A toy brand that sells only through its own web shop wants a flying camera toy for beginners: a four-rotor aircraft with propeller guards and a live picture on the pilot's phone. Buyers fly it in living rooms and calm gardens, up to 35 °C and in damp air. They hit walls, land hard and catch blades in curtains, so a held rotor must shut down by itself within a second. At dusk the pilot must be able to tell nose from tail.

Parcels are thrown about, and a broken guard or blade should mean a spare in the post, not a returned aircraft. The customer may finish the assembly with one small screwdriver, but changes the battery without tools.

The aircraft takes the brand's existing pack: one 3.7 V, 500 mAh lithium cell, 45 × 25 × 9 mm and 14 g, which may swell by 0.8 mm. The pack's plug carries 9 A.

The maker is a toy moulder with hand assembly. It is wary of walls under 0.9 mm, and mould faces that slide on each other as they shut need 3.5° of lean.

| Target | Value |
|---|---|
| Yearly volume | 100,000 |
| Size ready to fly | at most 410 × 410 × 90 mm |
| Carton space for the aircraft | 330 × 330 × 90 mm |
| Carton layer for loose pieces | 330 × 330 × 40 mm |
| Customer's assembly | at most 10 minutes |
| Flying mass, with pack and camera | at most 112 g |
| Flight on one charge | 8 minutes, at 14 W |
| Full-throttle lift with the pack at 3.5 V | at least 1.2 times the weight |
| Camera tilt, set by hand | level to 40° down |
| Bump on a guard | 3 N inward, blades stay clear |
| Landing | 15 g |

# The design

**Fourteen watts to stay in the air**

The pack holds 0.5 Ah × 3.7 V = 1.85 Wh, and eight minutes of that is 14 W. Everything starts there. I size the lift for 133 g, which is what my layout comes to with its wires, and not for the 112 g asked. Each rotor then carries 33 g, or 0.33 N.

The simplest drive is a small propeller straight on the motor. At 55 mm across, four such discs need 9.9 W of ideal hover power (thrust^1.5 / √(2 × air density × disc area), four times). Camera and lights leave 12.5 W for the rotors, so blades, motors and wiring together would have to be 79% efficient, which toy parts are not. Four 149 mm propellers need 3.6 W by the same sum, so I take large, slow rotors.

A 7 mm coreless motor can't turn one directly. I estimate 3.7 mN m at 3,900 rpm in hover, and the motor is good for 0.8 mN m. One spur stage of 8 and 47 teeth gives 5.875 to 1. At 90% efficiency the rotor gets 0.8 × 5.875 × 0.9 = 4.2 mN m continuously, and 5.4 mN m at a 1.7 A limit (0.6 mN m per ampere). At that limit the rotor turns about 4,500 rpm and the motor 26,400. The motor then needs 26,400/16,000 + 1.7 × 0.66 = 2.8 V. A tired pack at 3.5 V leaves 0.7 V. I estimate 0.8 V for sag, wiring and the board, so it won't quite reach the limit.

**Guards that come off for the post**

With rotors on a 182 mm square, neighbouring blade tips pass 33 mm apart. The guard rims stand 14 mm outside the tips, which makes the aircraft 364 mm wide. That flies within 410 mm but doesn't fit the 330 mm carton. Fixed guards with the same gaps would leave room for 132 mm propellers, and ideal power rises by 149/132, or 13%, when power is already short. A cracked fixed guard would also send back a whole aircraft. So each guard is a separate polypropylene moulding with two screws and a peg. With the guards off and the blades turned along the arms, the aircraft is about 294 mm square.

A bump curls the rim upward. The rim therefore sits about 14 mm below the blades at its middle, and the side spokes stand on edge, 3.2 wide and 4.8 high at the root.

**One block for each gear pair**

I could mould the bearing seats and motor socket into the shells, but then the gears' centre distance would depend on two large, thin mouldings and their screws. Instead, each pod gets a small acetal carrier that holds the motor and, 11.08 mm from its axis, the rotor's two bronze bushes. The bushes are 14.4 mm over both ends. Acetal hardly swells in damp air, so the carrier's press fits and the gears' centre distance should hold. The nylon pinion and acetal gear run dry.

The 1.96 mm steel shaft has 0.25 mm of end play. Thrust lifts it until an E-clip bears on the lower bush, and two posts on the carrier pass the force to the upper shell. Above the gear the shaft thickens to 2.8 mm, with two flats that drive the propeller. One cross screw keeps the propeller on, so a customer can change it.

**Two thin shells**

The body is an upper and a lower ABS shell with a level seam at 53 mm, and twelve screws driven from below. A belly plate with four separate arms would add joints where crashes bend hardest. At this volume every plastic piece earns a steel mould, so the shells' bosses, wire clips and seats all lie along the mould's opening. Walls are 0.8 mm for mass, under the maker's 0.9. The lower shell keeps thicker shoulders, which lead the melt past its openings. Its screw holes are slots along the arms, so the shells may shrink differently.

Cups of 0.7 mm polypropylene close the motors from below. Air enters slots in the arm's flanks, passes the motor and leaves through the cup.

The pack slides from the rear into a tray under the belly, with 1 mm above it for the 0.8 mm swelling. A hinged door with two snap arms needs no tool. Under the tray, the camera clips in by two hooks of unlike width, so it goes on only with its lens ahead. O-rings on the lens head's trunnions hold the tilt.

Two polypropylene skids carry the landing. At 15 g the aircraft presses with 0.133 × 9.81 × 15 = 19.6 N, or 4.9 N a leg. The legs are 8 mm wide. Near its top the leg leans by about 31°, and square to its own axis it is an oval of 6.9 × 2.8 mm. With a 15 mm lever that is about 5.6 MPa. If one leg takes it all it is 22.5 MPa, which polypropylene stands: at 35 °C it yields at about 28 MPa. A leg 6 mm wide would come to 22.5 × (8/6)² = 40 MPa, and stay bent.

**Current and wires**

The main board, 38 × 40 mm, sits on four posts over the pack. It reads a shunt for each motor, holds it to 1.7 A, and stops all four if one rotor stays blocked at that current for 0.3 s. Four motors, camera and lights then draw at most 4 × 1.7 + 0.4 = 7.2 A, 80% of the plug's 9 A. A 2 A limit would lift more on a fresh pack, 1.6 times the weight against 1.35, but leave the plug just 7% in hand.

The slide switch cuts only the electronics' supply, which stops the motors but would leave them connected to the pack. So one more transistor on the board, ahead of all four motors, opens with the switch. At 10 mΩ it drops 6.8 × 0.01 = 0.07 V at full throttle, and costs about 3% of the lift on a tired pack. Each arm carries two motor leads on one side of its screw towers and two light leads on the other, all clipped under the seam. Lamps are blue in front and red behind. Motors, lights, switch and camera have plugs of different series or pole counts, so no lead fits a socket of another kind.

**Building and mending it**

Lights, switch, drives and board go into the lower shell from above, and the upper shell closes over them. The shafts drop in with their gears and get their clips. Cups, tray, skids and guards follow from below, then propellers and camera. For packing, the guards come off again or wait in the carton.

Blades, guards, skids and pack are quick to change. A clockwise propeller fits an anticlockwise shaft, so each propeller and the arm under it carry the same raised letter, A or B. Both blades have it, for balance. A motor is not quick to change: its leads are plugged in under the upper shell, which lifts only after all four shafts are out.

**Against the brief**

- Size ready to fly: met, 364 × 364 × 79 mm against 410 × 410 × 90.
- Carton: met, about 294 × 294 × 79 mm against 330 × 330 × 90. The four guards lie flat in the loose layer, 32 mm high of the 40 allowed.
- Thrown parcels: not shown. The packing isn't in the model yet; it must be drawn, and the packed aircraft dropped, before release.
- Customer's assembly: eight guard screws; the ten minutes are to be tested.
- Mass: missed, about 133 g against 112. The excess is in the shells and guards. At least 8 g must come out there; whether the bump and the melt allow that much is still to be checked. The model that follows doesn't have that cut, and it holds up the release. Would the buyer take 125 g?
- Flight: missed. Hover takes about 4 A, so 15.0 W and 7.4 minutes. Camera and lights take 0.4 A, or 1.5 W, of that at any weight, so at 125 g it would be 13.5 × (125/133)^1.5 + 1.5 = 13.8 W and 8.0 minutes. That leaves nothing in hand and is to be timed.
- Lift at 3.5 V: I estimate 1.3 times the weight; to be tested.
- Camera tilt: met, 5° up to 45° down, where level to 40° down is asked. Its grip is to be tested.
- Live picture: a WiFi board in the camera sends it to the phone; reach and delay are to be tested.
- Guard bump: I estimate that the blades stay clear at 3 N and touch at 4 to 4.5 N; to be tested.
- Landing: the legs hold by sum, even if one takes it all at 22.5 MPa; the whole aircraft is to be tested.
- Blocked rotor: set to stop in 0.3 s at 1.7 A; to be tested. Below 1.7 × 0.66 / 3.7 = 30% pulse width a held motor never draws that much and isn't caught, so the board needs a lower trip current for low throttle.
- Pack change without tools: door, pack and plug are all drawn for bare fingers, but the force that opens the door is still to be worked out and tested.
- Lights at dusk, and press fits in warm, damp air: to be tested.
- Volume: every moulding suits it, but the 0.8 mm shells fill near the machine's limit and, like the 0.7 mm cups, need a mould trial.
- Lean of sliding mould faces: 3.5° on the battery door, the tray's end and the camera's hooks. Missed at three small places on the camera's case and lid: the lid's notch for the lead has 3°, the top millimetre of the case's front edges has 1.5°, and the half-round eyes for the trunnions start upright at the split. All must open to 3.5°.

design.py (build123d, millimetres) builds the pieces and their assembly, and ends with product, the parts list, where each made piece names the folder of its shop programs. Its other words: bodies: what moves as one, the first standing still; joins: how the copies of a body hold; joints: a tree, each at 0 in the pose drawn; after: joints that move first; holds_by: the pair that keeps a setting, or hand, or load; stops: copies that meet at the end of a range; couples: gears, screws, belts and cables; followers: pushed along until they touch; cables: drawn only; order: each copy with the way it comes from, and how far; show: about six seconds of the product at work; comes_out: pulls right out; limbs: a latch, tab or flap that bends as part of its piece; yearly: how many are made in a year; spec: the ratings, loads, sizes and flows of such a product; turn: leaves its place by turning; drives: what moves each axis; tools: tool points with their payload; balances: it walks, flies, swims or balances; tolerances: datums, sizes and fits that matter, by piece. Part 1 of 2:

FILE: design.py
"""LH-X10 toy quadcopter: four geared rotors in a two-piece shell, with guards, skids, lights and a camera."""

import copy
import functools
import math
from bisect import bisect
from itertools import accumulate

from build123d import *


# Heights are above the floor. Along an arm, x runs outward: from the middle of the aircraft, or, in a pod, from the rotor's axis.
SPACING = 182
REACH = SPACING / math.sqrt(2)
ARMS = (-45, -135, 135, 45)
ARM_PLACES = [Rot(0, 0, a) for a in ARMS]
PODS = [arm * Pos(REACH, 0) for arm in ARM_PLACES]
DRAFT, SHUT_OFF = 0.75, 3.5  # draft of walls, and lean of edges at which the halves of a mould shut on each other
LEAN = math.tan(math.radians(SHUT_OFF))

# Shells
SEAM, BELLY, POD_FLOOR, POD_R = 53, 41.5, 44, 15
SHELL_WALL, CUP_WALL, WALL = 0.8, 0.7, 1  # of the two shells, the cups and the other mouldings
NOSE, NOSE_R, NOSE_H = 142, 4.8, 4.4
# From the waist to the tip of a pod: the seam's x and y, the ridge's x, then height and fullness above and below the seam
SKIN = [
    (27, 27, 0, 18, 0.62, 13, 0.68),
    (31, 23.6, 2.5, 18, 0.63, 13, 0.68),
    (37, 20, 12, 17.7, 0.65, 12.9, 0.69),
    (46, 16.4, 31, 16.2, 0.68, 12.2, 0.7),
    (58, 13.1, 52, 13.6, 0.72, 10.2, 0.71),
    (72, 10.7, 71, 11.1, 0.75, 8.4, 0.72),
    (86, 9.3, 86, 9.3, 0.77, 7.3, 0.72),
    (98, 8.9, 98, 8.1, 0.78, 7.1, 0.72),
    (108, 9.8, 108, 7.1, 0.8, 8, 0.73),
    (115, 11.6, 115.5, 6.5, 0.82, 9.2, 0.75),
    (121.5, 13.9, 122, 6, 0.85, 9.9, 0.78),
    (REACH, POD_R, 126.5, 5.7, 0.87, 10, 0.8),
    *((REACH + POD_R * math.cos(math.radians(a)), POD_R * math.sin(math.radians(a)), ridge, 5.6, 0.87, 10, 0.8) for a, ridge in ((60, 128.6), (30, 129.6), (0, 130))),
]
ROUND = 0.6  # a shoulder of this fullness keeps its wall under the skin
VENT_X, VENT_PITCH, VENTS, VENT_W, VENT_Y, VENT_SILL = 56.8, 4.5, 4, 2.2, 8, 58.3
DISH_R, DISH_FLOOR, PINION_HOLE, TUBE_HOLE = 10.4, 56.2, 5.6, 7
RIM_RIBS = (9, 38, 70, 106)  # along the seam from the waist
WIRE_Y, WIRE_Z, WIRE_SLIT = 3.3, 49.5, 1.3  # a pair of wires is pressed in beside a screw tower, under the seam

# Tapping screws and their bosses
SCREW, PILOT, CLEAR, BOSS, WELL, TOWER, LUG, EAR = 1.4, 1.1, 1.6, 3.2, 3.3, 4.9, 1, 2
SHELL_SLOT, LEAD_IN = 2.1, 0.4  # slots along the arms let the two shells differ in size
SHELL_SCREWS = ((34, 8), (102, 6), (NOSE, 3.5))  # x, depth of the pilot hole

# Drive
MODULE, GEAR_TEETH, PINION_TEETH, GEAR_SHIFT, PINION_SHIFT, BACKLASH = 0.4, 47, 8, -0.3, 0.45, 0.08
RATIO = GEAR_TEETH / PINION_TEETH
MESH = MODULE * ((GEAR_TEETH + PINION_TEETH) / 2 + GEAR_SHIFT + PINION_SHIFT) + 0.02
GEAR_D, GEAR_TOP, GEAR_FACE, GEAR_WEB, GEAR_HOLES, GEAR_HOLE_D, GEAR_HOLE_R = 19.4, 58.6, 1.8, 0.9, 4, 3.2, 5.2
PINION_D, PINION_Z, PINION_H = 4.2, 55.7, 4.5
GEAR_HUB, PINION_BORE, GEAR_BORE, KNURL_D, KNURL_L = 3, 0.96, 1.99, 2.09, 2.5  # both wheels bite into a knurl
GATE_POCKET, GATE_SUNK = 2.6, 0.5  # the gear is gated in a pocket of its hub, clear of the ring that lies on the bush
MOTOR_D, MOTOR_L, MOTOR_SHAFT, MOTOR_Z, MOTOR_GRIP = 7, 21, 1, 54.2, 0.1  # for a 7 mm coreless motor
SHAFT_D, SHAFT_Z, SHAFT_TOP, STEM_D, CROSS_Z, CROSS_SCREW = 1.96, 40, 70, 2.8, 66.5, 1.2
SHOULDER_Z = DISH_FLOOR + GEAR_HUB  # the gear is pressed up to the shaft's thicker stem
FLATS, FLATS_Z, HUB_PLAY = 2, 62.5, 0.05  # two flats on the stem clock the propeller
BUSH_BORE, BUSH_D, BUSH_L, END_PLAY, BUSH_GRIP = 2, 4, 3, 0.25, 0.08
SEAT_BAND = 0.035  # the bushes' seats are moulded within this each way, and stay tight when warm and damp
BUSH_SPAN, BUSH_SPARE = 14.4, 0.3  # the upper bush is seated, and the lower is pressed to this length over both within 0.03
GROOVE_D, GROOVE_W, CLIP_T = 1.5, 0.45, 0.4  # for an E-clip DIN 6799 1.5
DECK, TUBE_D, TUBE_Z, SOCKET_D, SOCKET_Z, RING_R, TAB_X = 51.5, 5.6, (42, 56), 9, (44.5, 55), 10.4, -21.2  # carrier
BUSH_TOP = DISH_FLOOR - 0.1  # the rotor floats within its end play
BUSH_Z = (BUSH_TOP - BUSH_SPAN, BUSH_TOP - BUSH_L)
CLIP_Z = DISH_FLOOR - BUSH_SPAN - END_PLAY - CLIP_T
POST_R, POST_ANGLE, POST_WAIST, PEG, PEG_PLAY = 10, 72, 48, 1.8, 0.25
POSTS = [(POST_R * math.cos(math.radians(POST_ANGLE)), s * POST_R * math.sin(math.radians(POST_ANGLE))) for s in (1, -1)]

# Propeller. A blade's sections: x, y and z of the leading edge, y and z of the trailing edge, camber, thickness
PROP_TOP, HUB_Z, HUB_D, HUB_HOLE = 79, 63, 5.4, 1.2
# Each blade has a round nose and a tapered tail: their length and the place of their bend. Both end in a land
BLADE_NOSE, BLADE_TAIL, EDGE = (0.8, 0.1), (2.4, 1.2), 0.3
HUB_FLAT, CROSS_PILOT, CROSS_BOSS = 2.8, 1, 2.8
# A raised letter pairs each propeller with its arms: its x and height on a blade, then its x, root and top on an arm
BLADE_MARK, MARK_H, ARM_MARK, ARM_MARK_Z = 22, 0.3, 92, (61.2, 62.2)
BLADE_ROOT = [(0, 6.5, 78.2, -6.5, 78.2, 0, 1.3), (4.7, 7.1, 78.3, -7.2, 77.2, 0.25, 1.2), (9.3, 7.5, 78.3, -10.6, 75.2, 0.65, 1), (14, 7.5, 78.3, -14.3, 73, 1.05, 0.9)]
BLADE = [BLADE_ROOT[-1], (44, 6.2, 78, -10.5, 73.9, 0.8, 0.75), (74.6, 4.7, 77.5, -6.6, 75, 0.5, 0.75)]

# Motor cup. Its sections: z, then x and radius of the motor's end and of the shaft's end
CUP = [(45.5, -11.6, 6.6, 0, 7.4), (43, -11.6, 6.6, 0, 7.4), (40, -11.7, 6.4, -0.1, 7.2), (19.2, -12.9, 4.7, -11.4, 4.2)]
CUP_EARS = [(-8, 8.8), (-8, -8.8)]

# Guard
GUARD_R, GUARD_Z, COLLAR_R, COLLAR_BORE, COLLAR_END, COLLAR_H = 90, 41.5, 11.8, 15.4, -2, 3.2
GUARD_PEG, GUARD_SEAT = 9.9, 39  # a screw through each side spoke's root holds it, and a peg ahead of them is its fulcrum
# Its ribs lie on a bowl: degrees from the arm, rise at the rim, and the power by which it rises
GUARD_BOWL = [(0, 16.9, 2.7), (15, 17.3, 2.6), (30, 19.7, 2.5), (45, 24.7, 2.3), (56, 27.9, 2.2), (66, 29.7, 2.2), (90, 29.7, 2.2)]
# Side spoke and rim: x, y, half width, half height. The spokes stand on edge, since a bump curls the rim upward
GUARD_LOOP = [(1.5, 3.5, 1.6, 2.4), (11.4, 35, 1.55, 2.5), (20.2, 56.8, 1.45, 2.25), (27, 68.7, 1.3, 2.1), (33.7, 74.8, 1.25, 2.1), (42.4, 76.9, 1.2, 2.1),
              *((GUARD_R * math.cos(math.radians(a)), GUARD_R * math.sin(math.radians(a)), 1.15, 2.1) for a in (55, 44, 33, 22, 11, 0))]
# Middle spoke: x, half width, half height
GUARD_SPOKE = [(5, 1.7, 2.2), (30, 1.65, 2.1), (50, 1.6, 1.95), (65, 1.7, 1.7), (74, 1.8, 1.5), (79, 1.95, 1.4), (83, 2.5, 1.3), (86, 3.8, 1.3), (88, 6, 1.3), (89.4, 8.8, 1.3)]

# Skid. Its legs splay: z, x
SKID_SPLAY = [(1.4, 54), (18, 48.6), (32.5, 43), (41, 38)]
SKID_L, SKID_Y, SKID_BEND, SKID_W, SKID_T = 66, -4.5, 7, 8, 2.8
SKID_TOP, SKID_X = SKID_SPLAY[-1]
SKID_PEG, SKID_SCREW = 2.2, SKID_X - 5.5
SKID_LEGS = [SKID_Y + s * SKID_L / 2 for s in (1, -1)]

# Lights
LIGHT_X, LIGHT_L, LIGHT_W, LIGHT_SEAT, LIGHT_SCREW, LIGHT_PEG, COVER_T = 76.5, 22, 5.4, 48.7, 61.5, 91.5, 0.8
STRIP, STRIP_W, STRIP_T, STRIP_PADS = (55.5, 94), 5.6, 0.8, (57.4, 1.1)

# Main board and what is plugged into it
BOARD_L, BOARD_W, BOARD_T, BOARD_Z, BOARD_HOLES = 38, 40, 0.8, 50, (33, 23)
MOTOR_PLUG, MOTOR_PITCH = (14, 17), 2.5  # JST EH, 3 A
LIGHT_PLUG, SWITCH_PLUG, PLUG_PITCH = (16.4, 6), (16.4, 0), 1.25  # Molex PicoBlade, 1 A: two poles for a light, three for the switch
CAMERA_PLUG, CAMERA_PITCH = (-16.2, 0), 1.5  # JST ZH, 1 A
ANTENNA_PAD, PLUS_PAD, MINUS_PAD = (0, -13), (0, 17.6), (0, 13.2)
SWITCH_X, SWITCH_Z, SWITCH_HOLES, SWITCH_TRAVEL, SWITCH_PITCH, KNOB = 22.5, 46.6, 13, 2, 2.5, 1.8
JACK_X, JACK, PLUG_OUT = -22, (3.2, 5, 6), 4
PANEL, SOCKET_LAND = 1.4, 0.5  # both sockets snap into a panel this thick
TIGHT = 0.04  # of each plug in its socket

# Battery bay
CELL, CELL_Y, HEADROOM = (25, 45, 9), 6.5, 1  # a 902543 pouch cell with its protection board, and room for it to swell by 0.8
TRAY_W, TRAY_FRONT, TRAY_Z = 28.5, -17.9, 29
ROOF_W, ROOF_Y, DIMPLE_D, DIMPLE_H = 24, (-15, 25), 6, 1.8
HINGE_Y, HINGE_Z, HINGE_D, HINGE_LUG, DOOR_W, DOOR_T, DOOR_OPEN = 30.3, 40.6, 1.6, 2, 25.4, 1.2, 96.5
TRAY_END, CORNER = HINGE_Y - DOOR_T / 2 - 0.05, 0.6  # the inside corners of tray and camera lid; outside they are one wall more
WINDOW, WINDOW_PITCH, THUMB = (21, 10), 13, (15, 9)
# The door's two arms lie outside the tray, and each has a barb that snaps over a bead on its wall
BEAD_Y, BEAD_X, BARB_X, BARB_H, ARM_X, ARM_T, ARM_Z = 20.4, 14.9, 14.3, 2, 15.1, 1.4, (29, 35)
LAND, HOLD, RAMP = 0.4, 1, 1.7  # the crests' width, and the run for each millimetre of rise: 45 degrees hold the door, 30 let it in
TAB_W, TAB_DROP, TAB_OUT = 10, 6, 4.5
CAMERA_PEGS, CAMERA_PEG, CAMERA_PEG_L = [(0, 0), (0, 13.6)], 2.6, 1.4
INLET_AT, INLET, INLET_GRIP, CELL_PITCH, CELL_LEAD = (22, 14.5), (4, 7.4, 6), 6, 2.5, (8.6, 32.2)

# Camera. The lens head shows under the nose
CAMERA_Z, CAMERA_FLOOR, HEAD_Y, HEAD_R, HEAD_W, LENS_D, LENS_L, TRUNNION = 24, 20, -15.8, 3.8, 9.3, 4.2, 6, 2.4
CAMERA_PLAN = [(6.5, -18), (6.5, -12), (11, -7), (11, 17)]
CASE_WALL, CASE_TOWER = 1.2, 5.4
CAMERA_SCREWS, WIFI_T, CAMERA_LEAD_Y = [(-5.8, -3), (5.8, 11.8)], 0.8, 8
HOOK_X, HOOK_T, HOOK_LEAN, HOOK_BARB, HOOK_RIB, HOOK_PLAY = 15.2, 1.6, 0.3, 0.8, 1, 0.5
HOOKS = ((0, 8), (180, 6))  # turn, and width of the slot: the camera goes on only with its lens ahead
TAIL_L, TAIL_Z, TAIL_ROOT = 6.6, (-2.2, -1), 1.5
SENSOR, SENSOR_SEAT, BARREL = (6, 3, 4.4), 1.8, 2
RING_CORD = 0.8  # an O-ring on each trunnion, squeezed by a fifth between head and case, keeps the tilt

UP = (Align.CENTER, Align.CENTER, Align.MIN)
DOWN = (Align.CENTER, Align.CENTER, Align.MAX)
CUT = Mode.SUBTRACT


def blend(knots, rows, at, first=None, last=None):
    """The row at `at` on a smooth curve through `rows`; first and last are its slopes at the ends."""
    steps = [b - a for a, b in zip(knots, knots[1:])]
    rates = [[(v - u) / h for u, v in zip(a, b)] for a, b, h in zip(rows, rows[1:], steps)]
    inner = [[(p * k + q * h) / (h + k) for p, q in zip(a, b)] for a, b, h, k in zip(rates, rates[1:], steps, steps[1:])]
    slopes = [first or rates[0], *inner, last or rates[-1]]
    i = min(max(bisect(knots, at) - 1, 0), len(steps) - 1)
    h, t = steps[i], (at - knots[i]) / steps[i]
    return [(1 + 2 * t) * (1 - t) ** 2 * a + t * (1 - t) ** 2 * h * p + t * t * (3 - 2 * t) * b + t * t * (t - 1) * h * q for a, b, p, q in zip(rows[i], rows[i + 1], slopes[i], slopes[i + 1])]


def run_of(rows):
    return [0, *accumulate(math.dist(a[:2], b[:2]) for a, b in zip(rows, rows[1:]))]


def oval(centre, pull, across):
    """A rounded section with these half axes."""
    return Wire([Edge.make_bezier(centre + pull * s, centre + (pull + across * 4 / 3) * s, centre + (across * 4 / 3 - pull) * s, centre - pull * s) for s in (1, -1)])


def boss(d, root, tip, mode=Mode.ADD, draft=DRAFT):
    """A drafted boss, pin or hole along z, d across at its tip."""
    radii = (d / 2 + abs(tip - root) * math.tan(math.radians(draft)), d / 2)
    with Locations((0, 0, min(root, tip))):
        if draft:
            Cone(*(radii if tip > root else radii[::-1]), abs(tip - root), align=UP, mode=mode)
        else:
            Cylinder(d / 2, abs(tip - root), align=UP, mode=mode)


def bore(d, z0, z1):
    boss(d, z0, z1, CUT, 0)


def peg(d, root, tip, draft=DRAFT):
    """A drafted pin along z, with a lead-in."""
    neck = tip - math.copysign(LEAD_IN, tip - root)
    boss(d, root, neck, draft=draft)
    boss(d - 2 * LEAD_IN * math.tan(math.radians(35)), neck, tip, draft=35)


def pad(corners, root, tip, mode=Mode.ADD, draft=DRAFT, radius=0):
    """A drafted rib, pad or pocket along z, with these corners at its root."""
    face = Face(Wire.make_polygon([(x, y, root) for x, y in corners]))
    face = face.fillet_2d(radius, face.vertices()) if radius else face
    face = face if face.normal_at().Z * (tip - root) > 0 else -face
    add(Solid.extrude_taper(face, (0, 0, tip - root), draft) if draft else Solid.extrude(face, (0, 0, tip - root)), mode=mode)


def span(x0, x1, y0, y1):
    return [(x0, y0), (x1, y0), (x1, y1), (x0, y1)]


def about(length, width):
    return span(-length / 2, length / 2, -width / 2, width / 2)


@functools.cache
def letter(name, root, tip):
    """An A or a B, 4 high, whose top points along x."""
    if name == "A":
        outline = [(-2, 1.9), (2, 0.45), (2, -0.45), (-2, -1.9)]
        gaps = [[(-2.1, 1.19), (-1.1, 0.82), (-1.1, -0.82), (-2.1, -1.19)], [(-0.4, 0.57), (1.17, 0), (-0.4, -0.57)]]
    else:
        outline = [(-2, 1.5), (2, 1.5), (2, -0.9), (1.4, -1.5), (0.5, -1.5), (0, -1), (-0.5, -1.5), (-1.4, -1.5), (-2, -0.9)]
        gaps = [span(0.35, 1.3, -0.8, 0.8), span(-1.3, -0.35, -0.8, 0.8)]
    with BuildPart() as sign:
        pad(outline, root, tip, draft=0)
        for gap in gaps:
            pad(gap, root, tip, CUT, 0)
    return sign.part


def in_pod(*points):
    return Locations(*((REACH + x, y) for x, y in points))


def four_arms(arm):
    with BuildPart() as whole:
        add([copy.deepcopy(arm).rotate(Axis.Z, a) for a in ARMS])
    return whole.part


def rim_at(run):
    """Place and inward normal of the seam, and the rest of its row, so far from the waist."""
    def row(s):
        return blend(run_of(SKIN), SKIN, s, (0.707, -0.707, 0, 0, 0, 0, 0), (0, -1, 0, 0, 0, 0, 0))
    a, b = row(run - 1e-4), row(run + 1e-4)
    return Vector(*row(run)[:2], SEAM), Vector(b[1] - a[1], a[0] - b[0]).normalized(), row(run)[2:]


def quarter(side, inset):
    """One arm and its quarter of the body, above (1) or below (-1) the seam and `inset` under the skin: a lofted flank and its mirror image."""
    sections, length, count = [], run_of(SKIN)[-1], 40
    for k in range(count + 1):
        rim, inward, (ridge, *sizes) = rim_at(length * k / count)
        high, full = sizes[:2] if side > 0 else sizes[2:]
        if k in (0, count):
            inward = Vector(-1, -(k == 0)).normalized()
        rim, spine, top = rim + inward * inset, Vector(ridge, 0, SEAM), Vector(0, 0, side * (high - inset))
        # The upper shell's shoulders are hollowed to an even wall; the lower shell's stay thicker, and lead the melt past its openings
        hollow = (full - ROUND) * inset if side > 0 else 0
        rise, spread = (v * full + v.normalized() * hollow for v in (top, rim - spine))
        sections.append(Wire([Edge.make_bezier(rim, rim + rise + inward * 0.05 * high, spine + spread + top, spine + top)]))
    flank, middle = Shell.make_loft(sections).face(), Vector(0, 0, SEAM)
    waist, crown = sections[0] @ 0, sections[0] @ 1
    mitre = Face(Wire([sections[0].edge(), Edge.make_line(crown, middle), Edge.make_line(middle, waist)]))
    faces = [flank, mitre, flank.mirror(Plane.XZ), mitre.mirror(Plane.XZ)]
    return Solid(Shell([*faces, Face(Wire([e for f in faces for e in f.edges() if abs(e.center().Z - SEAM) < 0.01]))]))


@functools.cache
def skin(side, inset):
    """A quarter with its nose, and with the flats of the belly and the pod."""
    r, h = NOSE_R - inset, side * (NOSE_H - inset)
    with BuildPart() as body:
        add(quarter(side, inset))
        with BuildSketch(Plane.XZ.shift_origin((NOSE, 0, SEAM))):
            with BuildLine():
                Polyline((0, h), (0, 0), (-r, 0))
                Bezier((-r, 0), (0.2 - r, 0.7 * h), (-0.7 * r, h), (0, h))
            make_face()
        revolve(axis=Axis((NOSE, 0, 0), (0, 0, 1)))
        if side < 0:
            with Locations((0, 0, BELLY + inset), (REACH + 40, 0, POD_FLOOR + inset)):
                Box(140, 140, 9, align=DOWN, mode=CUT)
    return body.part


def vents(mode):
    """Four slots in each flank of an arm, down to one sill."""
    with BuildPart() as slot:
        Box(VENT_W, 9, 12, align=UP)
        fillet(slot.edges(), VENT_W / 2 - 0.2)
    with Locations(*((VENT_X + k * VENT_PITCH, s * (VENT_Y + 4.5), VENT_SILL) for k in range(VENTS) for s in (1, -1))):
        add(slot.part, mode=mode)


def dish(grow):
    """The gear lies in a dish, with a bay for its pinion."""
    with in_pod((0, 0)):
        boss(2 * (DISH_R + grow), SEAM + 9, DISH_FLOOR - grow, CUT, 2)
    with in_pod((-MESH, 0)):
        boss(PINION_HOLE + 2 * grow, SEAM + 9, DISH_FLOOR - (grow or 2 * SHELL_WALL), CUT, 2)


@functools.cache
def upper_arm():
    with BuildPart() as room:
        add(skin(1, SHELL_WALL))
        dish(SHELL_WALL)
        with Locations(*((x, 0) for x, _ in SHELL_SCREWS)):
            boss(BOSS, SEAM + 18, SEAM - 1, CUT)
        with Locations((NOSE, 0)):
            pad(span(-3, 0, -1.4, 1.4), SEAM + 6, DISH_FLOOR - SHELL_WALL, CUT)
    with BuildPart() as arm:
        add(skin(1, 0))
        add(room.part, mode=CUT)
        dish(0)
        with in_pod((0, 0)):
            bore(TUBE_HOLE, SEAM, DISH_FLOOR + 1)
        for x, depth in SHELL_SCREWS:
            with Locations((x, 0)):
                bore(PILOT, SEAM - 1, SEAM + depth)
        vents(CUT)
    return arm.part


def make_upper_shell():
    with BuildPart() as shell:
        add(four_arms(upper_arm()))
        for n, arm in enumerate(ARM_PLACES):
            add(arm * Pos(ARM_MARK, 0) * letter("AB"[n % 2], *ARM_MARK_Z))
    return shell.part


def cup_section(z, x0, r0, x1, r1, inset=0):
    """The motor's barrel and the skirt round the shaft, which meet in a shallow crease."""
    x1 -= inset / 4  # the skirt slants, and keeps its wall
    sin = (r0 - r1) / (x1 - x0)
    cos, r0, r1 = math.sqrt(1 - sin * sin), r0 - inset, r1 - inset
    a, b = Vector(x0 + r0 * sin, r0 * cos, z), Vector(x1 + r1 * sin, r1 * cos, z)
    crease = (a + b) / 2 - Vector(0, 0.04 * (x1 - x0))
    a2, b2, crease2 = (Vector(p.X, -p.Y, z) for p in (a, b, crease))
    return Wire([Edge.make_three_point_arc(a, (x0 - r0, 0, z), a2), Edge.make_line(a2, crease2), Edge.make_line(crease2, b2),
                 Edge.make_three_point_arc(b2, (x1 + r1, 0, z), b), Edge.make_line(b, crease), Edge.make_line(crease, a)])


def rim_ribs():
    """Places on the seam, x pointing inward."""
    spots = [rim_at(run)[:2] for run in RIM_RIBS]
    return Locations(*(Pos(p.X, s * p.Y) * Rot(0, 0, s * math.degrees(math.atan2(n.Y, n.X))) for p, n in spots for s in (1, -1)))


SKID_SOCKETS = [(s * SKID_X, y) for s in (1, -1) for y in SKID_LEGS]
SKID_SCREWS = [(s * SKID_SCREW, y) for s in (1, -1) for y in SKID_LEGS]
SWITCH_SCREWS = [(SWITCH_X, s * SWITCH_HOLES / 2) for s in (1, -1)]
BOARD_SCREWS = [(s * BOARD_HOLES[0] / 2, t * BOARD_HOLES[1] / 2) for s in (1, -1) for t in (1, -1)]
SOCKETS = [((JACK_X, 0), JACK), (INLET_AT, INLET)]
CELL_Z = TRAY_Z + WALL
ROOF_Z = CELL_Z + CELL[2] + HEADROOM


def lower_arm():
    under, towers = BELLY - 2, [(x, 0) for x, _ in SHELL_SCREWS]
    with BuildPart() as inside:  # bosses and ribs
        with Locations(*towers):
            boss(TOWER, under, SEAM + 1)
        with in_pod(*POSTS, (TAB_X, 0)):
            boss(BOSS + 0.4, under, DECK)
        with in_pod(*CUP_EARS):
            boss(BOSS, under, POD_FLOOR + 4)
        with in_pod((GUARD_PEG, 0)):
            boss(BOSS + 0.4, under, POD_FLOOR + 4)
        # A blade on each side of the two inner towers clips the wires
        with Locations(*(Pos(x, 0) * Rot(0, 0, a) for x, _ in towers[:2] for a in (0, 180))):
            pad(span(-0.55, 0.55, WIRE_Y + WIRE_SLIT / 2 - 0.1, WIRE_Y + WIRE_SLIT / 2 + 2.2), under, SEAM - LUG, draft=0.5)
        with Locations((LIGHT_SCREW, 0), (LIGHT_PEG, 0)):
            boss(BOSS, under, LIGHT_SEAT)
        with Locations((LIGHT_PEG, 0)):
            peg(CLEAR - 0.1, LIGHT_SEAT, LIGHT_SEAT + 2.2, 0)
        with rim_ribs():
            pad(span(-1, 2.4, -0.6, 0.6), under, SEAM + 1, draft=0.5)
    with BuildPart() as holes:
        with Locations(*towers):
            boss(WELL, under, SEAM - LUG)
            pad(about(SHELL_SLOT, CLEAR), under, SEAM + 1, draft=0, radius=0.75)
        with in_pod((0, 0)):
            add(Solid.extrude(Face(cup_section(under, *CUP[0][1:], inset=-0.15)), (0, 0, DECK - under)))
        with in_pod(*POSTS):
            boss(PEG + PEG_PLAY, SEAM, POST_WAIST)
            boss(PILOT, under, POST_WAIST, draft=0)
        with in_pod(*CUP_EARS):
            boss(PILOT, under, POD_FLOOR + 4, draft=0)
        with in_pod((GUARD_PEG, 0)):
            boss(PEG + PEG_PLAY, under, POD_FLOOR + 4, draft=0)
        with Locations((REACH + TAB_X, 0, DECK), (LIGHT_SCREW, 0, LIGHT_SEAT)):
            boss(PILOT, -3.9, 0, draft=0)
        with Locations((LIGHT_X, 0)):
            pad(about(LIGHT_L + 0.2, LIGHT_W + 0.2), under, LIGHT_SEAT, draft=0, radius=2.6)
    with BuildPart() as arm:
        add(skin(-1, 0))
        with in_pod(*CUP_EARS):  # seats for cup and guard
            boss(BOSS - 0.1, POD_FLOOR + 3, POD_FLOOR)
        with in_pod(*POSTS, (GUARD_PEG, 0)):
            boss(BOSS + 0.5, POD_FLOOR + 3, POD_FLOOR)
        add(skin(-1, SHELL_WALL) - inside.part, mode=CUT)
        with rim_ribs():  # ears that locate the upper shell
            pad(span(SHELL_WALL + 0.2, 2.2, -0.45, 0.45), SEAM, SEAM + 1.4, draft=6)
        add(holes.part, mode=CUT)
    return arm.part


def roof(inset, mode):
    """The belly sinks to a flat, smooth roof over the cell, `inset` under its skin. The cell slides in under its sloping end."""
    low, high, (front, rear) = ROOF_Z + inset, BELLY + 3 + 2 * inset, ROOF_Y
    sections = [Face(Wire.make_polygon([(x, y, z) for x, y in span(inset - ROOF_W / 2 - grow, ROOF_W / 2 - inset + grow, front + inset - grow, rear - inset + ramp)]))
                for z, grow, ramp in ((low, 0, 0), (high, 0.2, 3))]
    add(Solid.make_loft([face.fillet_2d(2 - inset, face.vertices()).outer_wire() for face in sections], ruled=True), mode=mode)


def make_lower_shell():
    under, root = BELLY - 2, BELLY + 0.7 * SHELL_WALL
    with BuildPart() as fittings:
        with Locations(*BOARD_SCREWS):
            boss(BOSS, root, BOARD_Z)
        with Locations(*SWITCH_SCREWS):
            boss(BOSS, root, SWITCH_Z)
        with Locations(*SKID_SOCKETS):
            boss(SKID_PEG + 2 * WALL, SKID_TOP, SKID_TOP + 4, draft=0)
        with Locations(*SKID_SCREWS):
            boss(BOSS, SKID_TOP, SKID_TOP + 4, draft=0)
        for place, (length, width, _) in SOCKETS:
            with Locations(place):
                pad(about(length + 2, width + 3), BELLY, BELLY + PANEL, draft=0, radius=0.8)
        # Two pads shut the notches of the door's hinge
        with Locations((0, HINGE_Y)), GridLocations(TRAY_W - WALL, 0, 2, 1):
            boss(BOSS, BELLY + 1, BELLY)
    with BuildPart() as holes:
        with Locations(*BOARD_SCREWS):
            boss(PILOT, BOARD_Z - 3.7, BOARD_Z, draft=0)
            boss(PILOT, under, BELLY + 3.7, draft=0)
        with Locations(*SKID_SOCKETS):
            boss(SKID_PEG + PEG_PLAY + 0.1, under, SKID_TOP + 4, draft=0)
        with Locations(*SKID_SCREWS):
            boss(PILOT, under, SKID_TOP + 4, draft=0)
        with Locations(*SWITCH_SCREWS):
            boss(PILOT, SWITCH_Z - 4.1, SWITCH_Z, draft=0)
        # Openings for the switch, the sockets and the camera's hooks
        with Locations((SWITCH_X, 0)):
            pad(about(KNOB + 0.8, KNOB + SWITCH_TRAVEL + 0.8), under, SWITCH_Z, draft=0, radius=0.5)
        for place, (length, width, _) in SOCKETS:
            with Locations(place):
                pad(about(length + 0.2, width + 2 * SOCKET_LAND + 0.2), under, SWITCH_Z, draft=0)
        for turn, width in HOOKS:
            with Locations(Rot(0, 0, turn) * Pos(HOOK_X + HOOK_LEAN + HOOK_T + 0.1, 0)):
                pad(span(-HOOK_T - 1.2, 0, -width / 2, width / 2), under, SWITCH_Z, draft=0)
        # The sprue is drilled out to this dimple, and leaves no stub over the cell
        with Locations((0, 0, ROOF_Z)):
            Cone(DIMPLE_D / 2, 0, DIMPLE_H, align=UP)
    with BuildPart() as sunk:
        roof(0, Mode.ADD)
        add(four_arms(skin(-1, SHELL_WALL / 2)), mode=CUT)
    with BuildPart() as shell:
        add(four_arms(lower_arm()))
        add(sunk.part)
        roof(SHELL_WALL, CUT)
        boss(DIMPLE_D / 2, ROOF_Z + SHELL_WALL, ROOF_Z + DIMPLE_H + WALL, draft=65)
        add(fittings.part)
        add(holes.part, mode=CUT)
    return shell.part


def make_carrier():
    top, rib = DECK + 2, 0.8
    with BuildPart() as carrier:
        boss(2 * RING_R, DECK, top, draft=0)
        bore(2 * (RING_R - rib), DECK, top)
        with Locations(*(Rot(0, 0, a) for a in (0, POST_ANGLE, -POST_ANGLE))):
            pad(span(0, RING_R - rib / 2, -rib / 2, rib / 2), DECK, top, draft=0)
        with Locations(*POSTS):
            boss(BOSS, DECK, DECK + LUG, draft=0)
            peg(PEG, DECK, DECK - 3, 1)
            # The thrust lifts these two posts against the upper shell's dish
            boss(2.2, DECK, DISH_FLOOR - SHELL_WALL)
        # Bearing tube, motor socket and the web between them
        boss(TUBE_D, DECK, TUBE_Z[0], draft=0.5)
        peg(TUBE_D + 0.2, DECK, TUBE_Z[1], 0.5)
        for end in (SOCKET_Z[0] + 1, top):
            pad(span(-MESH, 0, -0.5, 0.5), DECK, end)
        with Locations((-MESH, 0)):
            boss(SOCKET_D - 0.2, DECK, SOCKET_Z[0], draft=0.5)
            boss(SOCKET_D, DECK, SOCKET_Z[1], draft=0.5)
        pad(span(TAB_X - 1.8, -MESH, -1.8, 1.8), DECK, DECK + LUG, draft=0, radius=1.6)
        with Locations((TAB_X, 0)):
            bore(CLEAR, DECK, top)
        with Locations((-MESH, 0)):
            boss(MOTOR_D + 0.2, SOCKET_Z[0], MOTOR_Z, CUT, 0.5)
            bore(PINION_D + 0.8, MOTOR_Z, SOCKET_Z[1])
            # Four straight ribs grip the motor and leave gaps for air
            with PolarLocations((MOTOR_D - MOTOR_GRIP) / 2, 4, 45):
                pad(span(0, 0.5, -0.5, 0.5), SOCKET_Z[0] + 0.7, MOTOR_Z, draft=0)
        for end, seat, way in ((TUBE_Z[0], BUSH_Z[0] + BUSH_L + BUSH_SPARE, 1), (TUBE_Z[1], BUSH_Z[1], -1)):
            bore(BUSH_D - BUSH_GRIP, end, seat)
            boss(BUSH_D - BUSH_GRIP, end, end + 0.3 * way, CUT, 30)
            boss(2.8, seat, DECK, CUT, 0.5)
    return carrier.part


def toothed(teeth, shift, outside):
    """The outline of an involute spur wheel, a tooth on +x."""
    pressure, pitch = math.radians(20), MODULE * teeth / 2
    base, root = pitch * math.cos(pressure), pitch - MODULE * (1.25 - shift)

    def half(r):
        roll = math.acos(min(base / r, 1))
        return (math.pi / 2 + 2 * shift * math.tan(pressure) - BACKLASH / 2 / MODULE) / teeth + math.tan(pressure) - pressure - math.tan(roll) + roll

    def at(r, turn):
        return Vector(r * math.cos(turn), r * math.sin(turn))

    start, tip, edges = max(base, root), outside / 2, []
    for k in range(teeth):
        mid, step = 2 * math.pi * k / teeth, 2 * math.pi / teeth
        for s in (-1, 1):
            edges.append(Edge.make_three_point_arc(*(at(r, mid + s * half(r)) for r in (start, (start + tip) / 2, tip))))
            if root < start:
                edges.append(Edge.make_line(at(root, mid + s * half(start)), at(start, mid + s * half(start))))
        edges.append(Edge.make_line(at(tip, mid - half(tip)), at(tip, mid + half(tip))))
        edges.append(Edge.make_line(at(root, mid + half(start)), at(root, mid + step - half(start))))
    return Face(Wire(edges))


def make_gear():
    top, hub_d = GEAR_TOP - DISH_FLOOR, 4.2
    with BuildPart() as gear:
        extrude(toothed(GEAR_TEETH, GEAR_SHIFT, GEAR_D).moved(Pos(0, 0, top - GEAR_FACE)), GEAR_FACE, (0, 0, 1))
        boss(GEAR_D - 4, 0, top - GEAR_WEB, CUT, 3)
        boss(hub_d, 0, GEAR_HUB, draft=0)
        with PolarLocations(GEAR_HOLE_R, GEAR_HOLES):
            bore(GEAR_HOLE_D, 0, top)
        bore(GEAR_BORE, 0, GEAR_HUB)
        boss(GATE_POCKET, 0, GATE_SUNK, CUT, 3)
        boss(GEAR_BORE, GEAR_HUB, GEAR_HUB - 0.3, CUT, 30)
    return gear.part


def make_pinion():
    collar = 0.8
    with BuildPart() as pinion:
        extrude(toothed(PINION_TEETH, PINION_SHIFT, PINION_D).moved(Pos(0, 0, collar)), PINION_H - collar, (0, 0, 1))
        boss(2.4, 0, collar, draft=0)
        bore(PINION_BORE, 0, PINION_H)
        boss(PINION_BORE, 0, 0.3, CUT, 30)
    return pinion.part


GROOVE = (CLIP_Z + CLIP_T - GROOVE_W - SHAFT_Z, CLIP_Z + CLIP_T - SHAFT_Z)
SHAFT_CHAMFER, CROSS_HOLE, SHAFT_L = 0.3, 1.3, SHAFT_TOP - SHAFT_Z
KNURL = (SHOULDER_Z - KNURL_L - SHAFT_Z, SHOULDER_Z - SHAFT_Z)


def make_shaft():
    with BuildPart() as shaft:
        boss(SHAFT_D, 0, KNURL[0], draft=0)
        # The knurl stands above the ground journal; its teeth are not drawn
        boss(KNURL_D, *KNURL, draft=0)
        boss(STEM_D, KNURL[1], SHAFT_L, draft=0)
        rims = shaft.edges().filter_by(GeomType.CIRCLE).sort_by(Axis.Z)
        chamfer([rims[0], rims[-1]], SHAFT_CHAMFER)
        with GridLocations(0, FLATS + 1, 1, 2):
            pad(about(STEM_D, 1), FLATS_Z - SHAFT_Z, SHAFT_L, CUT, 0)
        bore(2 * SHAFT_D, *GROOVE)
        boss(GROOVE_D, *GROOVE, draft=0)
        with Locations(Pos(0, 0, CROSS_Z - SHAFT_Z) * Rot(90, 0, 0)):
            bore(CROSS_HOLE, -2, 2)
    return shaft.part


def on_blade(row, share, lift=0):
    """A point `lift` above a section's camber line, this share of the chord from its +y end."""
    x, y0, z0, y1, z1, camber, _ = row
    return Vector(x, y0 + share * (y1 - y0), z0 + share * (z1 - z0) + 4 * share * (1 - share) * camber + lift)


def arch(row, first=0, last=1, lift=0):
    a, middle, b = (on_blade(row, share, lift) for share in (first, (first + last) / 2, last))
    return Edge.make_bezier(a, middle * 2 - (a + b) / 2, b)


def blade_section(row):
    """Nose and tail change sides across the hub."""
    x, y0, _, y1, *_, thick = row
    ahead = min((1 + x / BLADE[0][0]) / 2, 1)
    (first, turn), (last, back) = ([(share * nose + (1 - share) * tail) / (y0 - y1) for nose, tail in zip(BLADE_NOSE, BLADE_TAIL)] for share in (ahead, 1 - ahead))
    edges = [Edge.make_line(on_blade(row, end, -EDGE / 2), on_blade(row, end, EDGE / 2)) for end in (0, 1)]
    for land, full in ((EDGE / 2, thick / 2), (-EDGE / 2, -thick / 2)):
        edges += [Edge.make_bezier(on_blade(row, 0, land), on_blade(row, turn, full), on_blade(row, first, full)), arch(row, first, 1 - last, full),
                  Edge.make_bezier(on_blade(row, 1 - last, full), on_blade(row, 1 - back, full), on_blade(row, 1, land))]
    return Wire(edges)


def across_hub(rows):
    """The other blade's sections, then this one's."""
    return [(-x, -y1, z1, -y0, z0, camber, thick) for x, y0, z0, y1, z1, camber, thick in rows[:0:-1]] + rows


def hub_bore():
    """It fits the stem's flats and ends on the shaft's top, which lines up the holes for the cross screw."""
    with BuildPart() as room:
        for z, more in ((HUB_Z, HUB_PLAY + LEAD_IN), (HUB_Z + LEAD_IN, HUB_PLAY + 0.05), (SHAFT_TOP, HUB_PLAY)):
            with BuildSketch(Plane.XY.offset(z)):
                Circle((STEM_D + more) / 2)
                Rectangle(2 * STEM_D, FLATS + more, mode=Mode.INTERSECT)
        loft(ruled=True)
    return room.part


@functools.cache
def make_propeller_b(mark="B"):
    """Turns anticlockwise, seen from above."""
    grow = 2 * (BLADE_ROOT[0][2] - CROSS_Z) * math.tan(math.radians(DRAFT))
    with BuildPart() as blade:
        add(Solid.make_loft([blade_section(row) for row in BLADE]))
        tip, leading, _, trailing, *_ = BLADE[-1]
        pad([(-20, trailing - 30), (tip - 0.1, trailing + 0.3), (tip - 0.1, leading - 0.2), (-20, leading + 30)], HUB_Z, PROP_TOP + 1, Mode.INTERSECT, 0, 3)
    with BuildPart() as raised:  # the letter follows the blade's top
        add(Pos(BLADE_MARK, 0) * letter(mark, HUB_Z, PROP_TOP + 1))
        add(Pos(0, 0, MARK_H) * blade.part, mode=Mode.INTERSECT)
    with BuildPart() as propeller:
        add(Solid.make_loft([blade_section(row) for row in across_hub(BLADE_ROOT)]))
        with PolarLocations(0, 2):
            add(blade.part)
            add(raised.part)
        boss(HUB_D, BLADE_ROOT[0][2], HUB_Z)
        boss(HUB_D - 1.6, BLADE_ROOT[0][2], PROP_TOP, draft=30)
        # Two flats seat the cross screw
        pad(about(CROSS_BOSS + grow, 2 * HUB_FLAT + grow), BLADE_ROOT[0][2], HUB_Z)
        add(hub_bore(), mode=CUT)
        boss(HUB_HOLE, HUB_Z, PROP_TOP, CUT)
        with Locations(Pos(0, 0, CROSS_Z) * Rot(-90, 0, 0)):
            bore(CROSS_PILOT, -HUB_D, HUB_D)
    return propeller.part


def make_propeller_a():
    """Turns clockwise."""
    with BuildPart() as propeller:
        add(make_propeller_b("A"))  # an A reads the same in the mirror
        mirror(about=Plane.XZ, mode=Mode.REPLACE)
    return propeller.part


def cup_body(inset):
    """The cup, `inset` under its skin, with a rounded foot."""
    *rows, (foot, *last) = CUP
    bend = 2
    arc = [(foot + bend - (bend - inset) * math.sin(t), bend - (bend - inset) * math.cos(t)) for t in map(math.radians, (0, 30, 60, 90))]
    return Solid.make_loft([cup_section(*row, inset) for row in rows] + [cup_section(z, *last, step) for z, step in arc], ruled=True)


def make_motor_cup():
    with BuildPart() as rib:  # keeps the motor up in its socket
        pad(span(-MESH - 9, -MESH - 1.6, -0.5, 0.5), CUP[-1][0], MOTOR_Z - MOTOR_L - 0.25, draft=0.5)
    with BuildPart() as cup:
        add(cup_body(0))
        # Its ears reach on to the pod's flat, which takes a knock
        x, y = CUP_EARS[0]
        pad(span(x - 2, COLLAR_END - 0.3, -y - 2, y + 2), POD_FLOOR - EAR, POD_FLOOR, draft=0, radius=1.9)
        add(cup_body(CUP_WALL) - rib.part, mode=CUT)
        with Locations(*CUP_EARS):
            bore(CLEAR, POD_FLOOR - EAR, POD_FLOOR)
        # The downwash enters the arm's vents, passes the motor and leaves under the skirt
        with Locations((-1, 0)), GridLocations(0, 3.2, 1, 2):
            pad(about(8.5, 1.8), CUP[-1][0], POD_FLOOR - EAR - 1, CUT, 0, 0.8)
    return cup.part


def bowl(x, y):
    angle = min(abs(math.degrees(math.atan2(y, x))), 90)
    rise, power = blend([row[0] for row in GUARD_BOWL], [row[1:] for row in GUARD_BOWL], angle, (0, 0), (0, 0))
    return Vector(x, y, GUARD_Z + rise * (max(math.hypot(x, y) - 20, 0) / (GUARD_R - 20)) ** power)


def guard_rib(x, y, way, half_w, half_h):
    side = Vector(-way.Y, way.X) * half_w
    return oval(bowl(x, y), Vector(0, 0, half_h), (bowl(x + side.X, y + side.Y) - bowl(x - side.X, y - side.Y)) / 2)


def make_guard():
    path = GUARD_LOOP + [(x, -y, w, h) for x, y, w, h in GUARD_LOOP[-2::-1]]
    run, loop = run_of(path), []
    for k in range(73):
        (x, y, w, h), a, b = (blend(run, path, run[-1] * k / 72 + d) for d in (0, -0.1, 0.1))
        loop.append(guard_rib(x, y, Vector(b[0] - a[0], b[1] - a[1]).normalized(), w, h))
    run = run_of(GUARD_SPOKE)
    spoke = [blend(run, GUARD_SPOKE, run[-1] * (1 - (1 - k / 24) ** 1.6)) for k in range(25)]
    under = POD_FLOOR - COLLAR_H
    with BuildPart() as guard:
        boss(2 * COLLAR_R, under, POD_FLOOR, draft=0)
        add(Solid.make_loft(loop))
        add(Solid.make_loft([guard_rib(x, 0, Vector(1, 0), w, h) for x, w, h in spoke]))
        bore(COLLAR_BORE, GUARD_SEAT - 1, POD_FLOOR)
        pad(span(-COLLAR_R - 1, COLLAR_END, -COLLAR_R, COLLAR_R), under, POD_FLOOR, CUT, 0)
        with Locations(*POSTS):
            boss(BOSS + 0.2, GUARD_SEAT, POD_FLOOR, draft=0)
            bore(CLEAR, GUARD_SEAT, POD_FLOOR)
        with Locations((GUARD_PEG, 0)):
            peg(PEG, POD_FLOOR, POD_FLOOR + 3.5)
    return guard.part


def splay(z):
    return blend([row[0] for row in SKID_SPLAY], [row[1:] for row in SKID_SPLAY], z)[0]


def make_skid():
    half, low, sections = SKID_L / 2, SKID_T / 2, []
    with BuildLine(Plane.YZ) as path:
        FilletPolyline((-half, SKID_TOP - 0.4), (-half, low), (half, low), (half, SKID_TOP - 0.4), radius=SKID_BEND)
    for k in range(65):
        p, way = path.wire().position_at(k / 64), path.wire().tangent_at(k / 64)
        sections.append(oval(Vector(splay(p.Z), p.Y, p.Z), Vector(SKID_W / 2, 0, 0), Vector(0, -way.Z, way.Y) * low))
    under = SKID_TOP - EAR - (SKID_X - SKID_SCREW) * math.tan(math.radians(DRAFT))
    with BuildPart() as lug:
        with Locations(Plane.YZ.location):
            for end in (SKID_SCREW - 2, SKID_X + SKID_W / 2 + 1.8):
                pad(span(-2, 2, under, SKID_TOP + 1), SKID_X, end)
        split(bisect_by=Plane.XY.offset(SKID_TOP), keep=Keep.BOTTOM)
        fillet([e for e in lug.edges() if abs(e.center().X - SKID_X) > 4.1 and abs(e.tangent_at(0.5).Z) > 0.9], 1.4)
    with BuildPart() as skid:
        add(Solid.make_loft(sections))
        with Locations((0, half), (0, -half)):  # lugs and pegs
            add(lug.part)
            with Locations((SKID_X, 0)):
                peg(SKID_PEG, SKID_TOP, SKID_TOP + 3.5)
            with Locations((SKID_SCREW, 0)):
                bore(CLEAR, under, SKID_TOP)
    return skid.part


def trough(inset):
    """The light cover's lens, whose bottom follows the arm."""
    with BuildPart() as lens:
        pad(about(LIGHT_L - 2 * inset, LIGHT_W - 2 * inset), LIGHT_SEAT + COVER_T, BELLY, draft=1, radius=2.5 - inset)
        split(bisect_by=Plane((0, 0, 44.3 + inset), z_dir=(-0.09, 0, 1)))
    return lens.part


def make_light_cover():
    ears = [(x - LIGHT_X, 0) for x in (LIGHT_SCREW, LIGHT_PEG)]
    with BuildPart() as cover:
        pad(span(ears[0][0] - 1.8, ears[1][0] + 1.8, -1.8, 1.8), LIGHT_SEAT, LIGHT_SEAT + COVER_T, draft=0, radius=1.7)
        add(trough(0))
        add(trough(COVER_T), mode=CUT)
        with Locations(*ears):
            bore(CLEAR, LIGHT_SEAT, LIGHT_SEAT + COVER_T)
    return cover.part


def make_light_board():
    with BuildPart() as board:
        pad(span(STRIP[0] - LIGHT_X, STRIP[1] - LIGHT_X, -STRIP_W / 2, STRIP_W / 2), 0, STRIP_T, draft=0, radius=1)
        with Locations(*((x - LIGHT_X, 0) for x in (LIGHT_SCREW, LIGHT_PEG))):
            bore(CLEAR, 0, STRIP_T)
    return board.part


def make_main_board():
    with BuildPart() as board:
        pad(about(BOARD_L, BOARD_W), 0, BOARD_T, draft=0, radius=2)
        with Locations(*BOARD_SCREWS):
            bore(CLEAR, 0, BOARD_T)
    return board.part


def tray_room(inset, mode):
    radius = CORNER + WALL - inset
    with BuildPart() as room:
        pad(span(-TRAY_W / 2 + inset, TRAY_W / 2 - inset, TRAY_FRONT + inset, TRAY_END + 30), BELLY, TRAY_Z + inset, draft=1)
        fillet([e for e in room.edges() if e.center().Z < BELLY - 1 and e.center().Y < TRAY_END], radius)
    add(room.part, mode=mode)


def hinge_notches(mode):
    """The door's pins lie in these, and the belly shuts them."""
    r, high = HINGE_D / 2 + 0.15, BELLY - HINGE_Z
    y, z = r * math.cos(math.radians(SHUT_OFF)), -r * math.sin(math.radians(SHUT_OFF))
    mouth = y + (high - z) * LEAN
    with BuildSketch(Plane.YZ.shift_origin((0, HINGE_Y, HINGE_Z))) as notch:
        with BuildLine():
            ThreePointArc((-y, z), (0, -r), (y, z))
            Polyline((y, z), (mouth, high), (-mouth, high), (-y, z))
        make_face()
    extrude(notch.sketch, TRAY_W / 2 + 2, both=True, mode=mode)


def tray_end(mode):
    """The tray's leaning end stops the door at the top of its arms; only the hinge's lugs reach past it."""
    lug_z, lug_y, far = HINGE_Z - HINGE_LUG, HINGE_Y + HINGE_LUG, TRAY_END + 40
    foot, head = ((TRAY_END + (z - ARM_Z[1]) * LEAN, z) for z in (TRAY_Z, lug_z))
    with BuildSketch(Plane.YZ) as end:
        Polygon(foot, (far, TRAY_Z), (far, BELLY), (lug_y + (BELLY - lug_z) * LEAN, BELLY), (lug_y, lug_z), head, align=None)
    extrude(end.sketch, TRAY_W, both=True, mode=mode)


def make_battery_tray():
    wall = TRAY_W / 2 - WALL / 2
    with BuildPart() as bead:
        rise, front, rear = BEAD_X - wall, BEAD_Y - LAND / 2, BEAD_Y + LAND / 2
        first, last, root = front - HOLD * rise, rear + RAMP * rise, wall - CORNER - WALL
        pad([(root, first), (wall, first), (BEAD_X, front), (BEAD_X, rear), (wall, last), (root, last)], TRAY_Z, BELLY, draft=0)
        mirror(about=Plane.YZ)
    with BuildPart() as tray:
        tray_room(0, Mode.ADD)
        add(bead.part)
        for y in (BOARD_HOLES[1] / 2, -BOARD_HOLES[1] / 2):
            with Locations((0, y)):
                pad(about(BOARD_HOLES[0] + 4, 4), BELLY - LUG, BELLY, draft=0, radius=1.9)
        tray_room(WALL, CUT)
        with Locations(*BOARD_SCREWS):
            bore(CLEAR, BELLY - LUG, BELLY)
        hinge_notches(CUT)
        tray_end(CUT)
        # A thumb pushes the cell out through this notch
        with Locations((0, TRAY_END)):
            pad(about(THUMB[0], 2 * THUMB[1]), TRAY_Z, CELL_Z, CUT, 0, 5)
        with GridLocations(0, WINDOW_PITCH, 1, 2):
            pad(about(*WINDOW), TRAY_Z, CELL_Z, CUT, 0, 3)
        # Two pegs under the floor keep the camera from shifting off a hook
        with Locations(*CAMERA_PEGS):
            peg(CAMERA_PEG, TRAY_Z, TRAY_Z - CAMERA_PEG_L)
    return tray.part


BARB_Y = BEAD_Y - LAND / 2 - HOLD * (BEAD_X - BARB_X) - 0.05 - HINGE_Y  # from the hinge, as all of the door's sizes
BARB_Z, DOOR_H = sum(ARM_Z) / 2 - HINGE_Z, HINGE_Z - TRAY_Z
CREST, ARM_END = BARB_Y - LAND / 2, BARB_Y - LAND - RAMP * (ARM_X - BARB_X)


def along_barb(plan, mode):
    """This outline at each arm, as high as the barb at its crest, and tapering toward the arm's end."""
    with BuildPart() as pair:
        pad(plan, BARB_Z - BARB_H, BARB_Z + BARB_H, draft=0)
        with BuildSketch(Plane.YZ):
            Polygon(*((y, BARB_Z + s * (BARB_H / 2 + (y - CREST) * LEAN)) for y, s in ((ARM_END, 1), (ARM_END, -1), (DOOR_T, -1), (DOOR_T, 1))), align=None)
        extrude(amount=TRAY_W, mode=Mode.INTERSECT)
        mirror(about=Plane.YZ)
    add(pair.part, mode=mode)


def barb_windows(mode):
    """The steel that forms the barbs' backs comes through the door and along the arms, and leans on its three free sides."""
    back, inner = DOOR_T / 2, BARB_X - 0.1
    along_barb([(inner, CREST), (ARM_X + 0.1, CREST), (ARM_X + 0.2, back), (inner - (back - CREST) * LEAN, back)], mode)

def make_battery_door():
    (low, top), half, outer = (z - HINGE_Z for z in ARM_Z), DOOR_T / 2, ARM_X + ARM_T
    with BuildPart() as arms:
        pad([(ARM_X, -half), (ARM_X + 0.1, ARM_END), (outer - 0.15, ARM_END), (outer, -half)], low, top, draft=0)
        with BuildSketch(Plane.YZ):
            Polygon((-half, low), (-half, top), (ARM_END, top - 0.2), (ARM_END, low + 0.2), align=None)
        extrude(amount=TRAY_W, mode=Mode.INTERSECT)
        # Ribs behind the arms' roots keep them from spreading
        pad(span(0, outer, half, half + 1.6), top - DOOR_T, top, draft=0)
        pad(span(CELL_LEAD[0] + 2.8, outer, half, half + 1.6), low, low + DOOR_T, draft=0)
        mirror(about=Plane.YZ)
    with BuildPart() as door:
        with BuildSketch(Plane.XZ):
            Rectangle(DOOR_W, DOOR_H, align=(Align.CENTER, Align.MAX))
            with Locations((0, low)):
                Rectangle(2 * outer, top - low, align=(Align.CENTER, Align.MIN))
            with Locations((0, -3.2)), GridLocations(3, 0, 5, 1):
                SlotOverall(3.2, 1.4, rotation=90, mode=CUT)
            # The cell's lead leaves beside the tab
            with Locations((CELL_LEAD[0], -DOOR_H)):
                RectangleRounded(3.6, 2 * (CELL_LEAD[1] - TRAY_Z + 1), 1, mode=CUT)
        extrude(amount=half, both=True)
        Cylinder(half, DOOR_W, rotation=(0, 90, 0))
        with GridLocations(DOOR_W + 1, 0, 2, 1):
            Cylinder(HINGE_D / 2, 3, rotation=(0, 90, 0))
        add(arms.part)
        barb_windows(CUT)
        root = ARM_X + 0.3
        along_barb([(root, BARB_Y + HOLD * (root - BARB_X)), (BARB_X, BARB_Y), (BARB_X, BARB_Y - LAND), (ARM_X, ARM_END), (root, ARM_END)], Mode.ADD)
        # A fingertip gets under the slanting tab, and swings the door open in one move
        with BuildSketch(Plane.YZ.shift_origin((0, 0, -DOOR_H))):
            Polygon((-half, 0), (TAB_OUT - 1, -TAB_DROP), (TAB_OUT + half, -TAB_DROP), (half + 0.4, 0), (half, 1), align=None)
        extrude(amount=TAB_W / 2, both=True)
    return door.part


def camera_body(inset, far, mode, radius=0.6):
    """One half of the camera's case, from the split to `far`; its room is open in front."""
    (x0, y0), (x1, y1), (x2, y2), (x3, y3) = CAMERA_PLAN
    side = [(x0 - inset, y0 - 30 * bool(inset)), (x1 - inset, y1 + 0.4 * inset), (x2 - inset, y2 + 0.4 * inset), (x3 - inset, y3 - inset)]
    pad(side + [(-x, y) for x, y in side[::-1]], CAMERA_Z, far + math.copysign(inset, CAMERA_Z - far), mode, 1.5, radius)


def trunnion_eyes(mode):
    with Locations(Pos(0, HEAD_Y, CAMERA_Z) * Rot(0, 90, 0)):
        Cylinder(TRUNNION / 2 + 0.1, 2 * CAMERA_PLAN[0][0] + 2, mode=mode)


def camera_chin():
    """The cheeks are cut back under the head."""
    x, front = CAMERA_PLAN[0]
    with BuildSketch(Plane.YZ) as chin:
        Polygon((front - 1, CAMERA_FLOOR), (front + 3, CAMERA_FLOOR), (front - 1, CAMERA_Z), align=None)
    extrude(chin.sketch, x, both=True, mode=CUT)


def make_camera_case():
    seat, (x, front) = CAMERA_Z - WIFI_T / 2, CAMERA_PLAN[0]
    with BuildPart() as case:
        camera_body(0, CAMERA_FLOOR, Mode.ADD)
        camera_body(CASE_WALL, CAMERA_FLOOR, CUT)
        pad(span(CASE_WALL + 0.1 - x, x - CASE_WALL - 0.1, front, HEAD_Y + 3), CAMERA_FLOOR, CAMERA_FLOOR + CASE_WALL, CUT, 0)
        camera_chin()
        trunnion_eyes(CUT)
        with Locations(*CAMERA_SCREWS):
            boss(CASE_TOWER, CAMERA_FLOOR + CASE_WALL, seat)
            boss(WELL, CAMERA_FLOOR, seat - LUG, CUT)
            bore(CLEAR, CAMERA_FLOOR, seat)
        with Locations((0, 4.4)), GridLocations(0, 2.7, 1, 3):
            pad(about(13, 1.4), CAMERA_FLOOR, CAMERA_FLOOR + CASE_WALL, CUT, 0, 0.6)
    return case.part


HOOK_Z = BELLY + SHELL_WALL + 0.25
LID_TOP = TRAY_Z + CASE_WALL - WALL  # its roof is thinner than its sides


def lead_notch(mode):
    with Locations((-CAMERA_PLAN[2][0], CAMERA_LEAD_Y)):
        pad(about(4, 2.2), CAMERA_Z, CAMERA_Z + 2.4, mode, 3)


def lid_body(inset, mode):
    """The lid, `inset` under its skin, rounded where its roof meets its sides and back."""
    with BuildPart() as body:
        camera_body(inset, LID_TOP if inset else TRAY_Z, Mode.ADD, 0)
        fillet(body.edges().group_by(Axis.Z)[-1].sort_by(Axis.Y)[1:], CORNER + WALL * (1 - inset / CASE_WALL))
        camera_body(inset, LID_TOP + 1, Mode.INTERSECT)
    add(body.part, mode=mode)


def lid_front():
    """The edge of the lid's open front leans back."""
    split(bisect_by=Plane((0, CAMERA_PLAN[0][1], CAMERA_Z), z_dir=(0, 1, -LEAN)))


def hook_taper(width):
    """A hook narrows from its root to its slot in the belly."""
    root = width - HOOK_PLAY + 2 * (BELLY - CAMERA_Z) * LEAN
    pad(about(4 * HOOK_X, root), CAMERA_Z, BOARD_Z, Mode.INTERSECT, SHUT_OFF)


def camera_hook(width):
    inner, outer, tip, wall = HOOK_X + HOOK_LEAN, HOOK_X + HOOK_LEAN + HOOK_T, HOOK_Z + 2.6, CAMERA_PLAN[2][0] - CASE_WALL - CORNER
    with BuildPart() as hook:
        with BuildSketch(Plane.XZ):
            Polygon((wall, CAMERA_Z), (HOOK_X + HOOK_T, CAMERA_Z), (outer, HOOK_Z), (outer + HOOK_BARB, HOOK_Z), (outer + HOOK_BARB, HOOK_Z + 0.4), (outer - 0.5, tip), (inner + 0.05, tip),
                    (HOOK_X, CAMERA_Z + HOOK_T + 0.6), (HOOK_X - 0.6, CAMERA_Z + HOOK_T), (wall, CAMERA_Z + HOOK_T), align=None)
        extrude(amount=width, both=True)
        hook_taper(width)
        # Two ribs make the bracket stiff, so that only a firm pinch frees the hook
        with GridLocations(0, width - HOOK_RIB - 0.6, 1, 2):
            pad(span(wall, HOOK_X + 0.5, -HOOK_RIB / 2, HOOK_RIB / 2), CAMERA_Z + 1, TRAY_Z - 0.3)
    return hook.part


def make_camera_lid():
    with BuildPart() as lid:
        lid_body(0, Mode.ADD)
        for turn, width in HOOKS:
            with Locations(Rot(0, 0, turn)):
                add(camera_hook(width))
        lid_body(CASE_WALL, CUT)
        lid_front()
        with Locations(*CAMERA_PEGS):
            bore(CAMERA_PEG + PEG_PLAY, CAMERA_Z, TRAY_Z)
        trunnion_eyes(CUT)
        lead_notch(CUT)
        with Locations(*CAMERA_SCREWS):
            boss(BOSS, TRAY_Z - WALL, CAMERA_Z + WIFI_T / 2)
            bore(PILOT, CAMERA_Z, TRAY_Z - WALL)
    return lid.part


def make_camera_head():
    back, along_lens = 2.2, Plane.XZ.location
    grow = (TAIL_L - 1) * math.tan(math.radians(DRAFT))
    with BuildPart() as head:
        with Locations(along_lens):
            for end in (LENS_L, -back):
                pad(about(HEAD_W, 3 * HEAD_R), 0, end)
        Cylinder(HEAD_R, 2 * HEAD_W, rotation=(0, 90, 0), mode=Mode.INTERSECT)
        Cylinder(TRUNNION / 2, 2 * CAMERA_PLAN[0][0], rotation=(0, 90, 0))
        with Locations(along_lens):
            # Two tails end the tilt on the case's floor and lid
            for s in (1, -1):
                inner, outer = s * (SENSOR[0] / 2 + 0.15), s * (HEAD_W / 2 - 0.05)
                root, tip = span(inner, outer, TAIL_Z[0] - grow, TAIL_ROOT), span(inner + s * grow, outer - s * grow, *TAIL_Z)
                add(Solid.make_loft([Wire.make_polygon([(x, y, z) for x, y in corners]) for corners, z in ((root, -1), (tip, -TAIL_L))], ruled=True))
            boss(LENS_D, 2, LENS_L, draft=2)
            pad(about(SENSOR[0] + 0.25, SENSOR[2] + 0.2), -back, SENSOR_SEAT, CUT)
            boss(BARREL + 0.1, 0, LENS_L, CUT, 0.5)
    return head.part


# Bought parts, by their outsides alone
def make_screw(d, length):
    head, high = 1.9 * d, 0.83 * d
    with BuildPart() as screw:
        with BuildSketch(Plane.XZ):
            with BuildLine():
                Polyline((0.68 * d, high), (0, high), (0, -length), (0.1 * d, -length), (d / 2, 0.8 * d - length), (d / 2, 0), (head / 2, 0), (head / 2, 0.48 * d))
                ThreePointArc((head / 2, 0.48 * d), (0.87 * d, 0.69 * d), (0.68 * d, high))
            make_face()
        revolve()
        with Locations((0, 0, high)), PolarLocations(0, 2, 0, 180):
            Box(1.05 * d, 0.22 * d, 0.45 * d, align=DOWN, mode=CUT)
    return screw.part


def make_motor_can():
    with BuildPart() as can:
        Cylinder(MOTOR_D / 2, MOTOR_L, align=DOWN)
        chamfer(can.edges().filter_by(GeomType.CIRCLE), 0.3)
        bore(MOTOR_SHAFT + 0.04, 2 - MOTOR_L, 0)
    return can.part
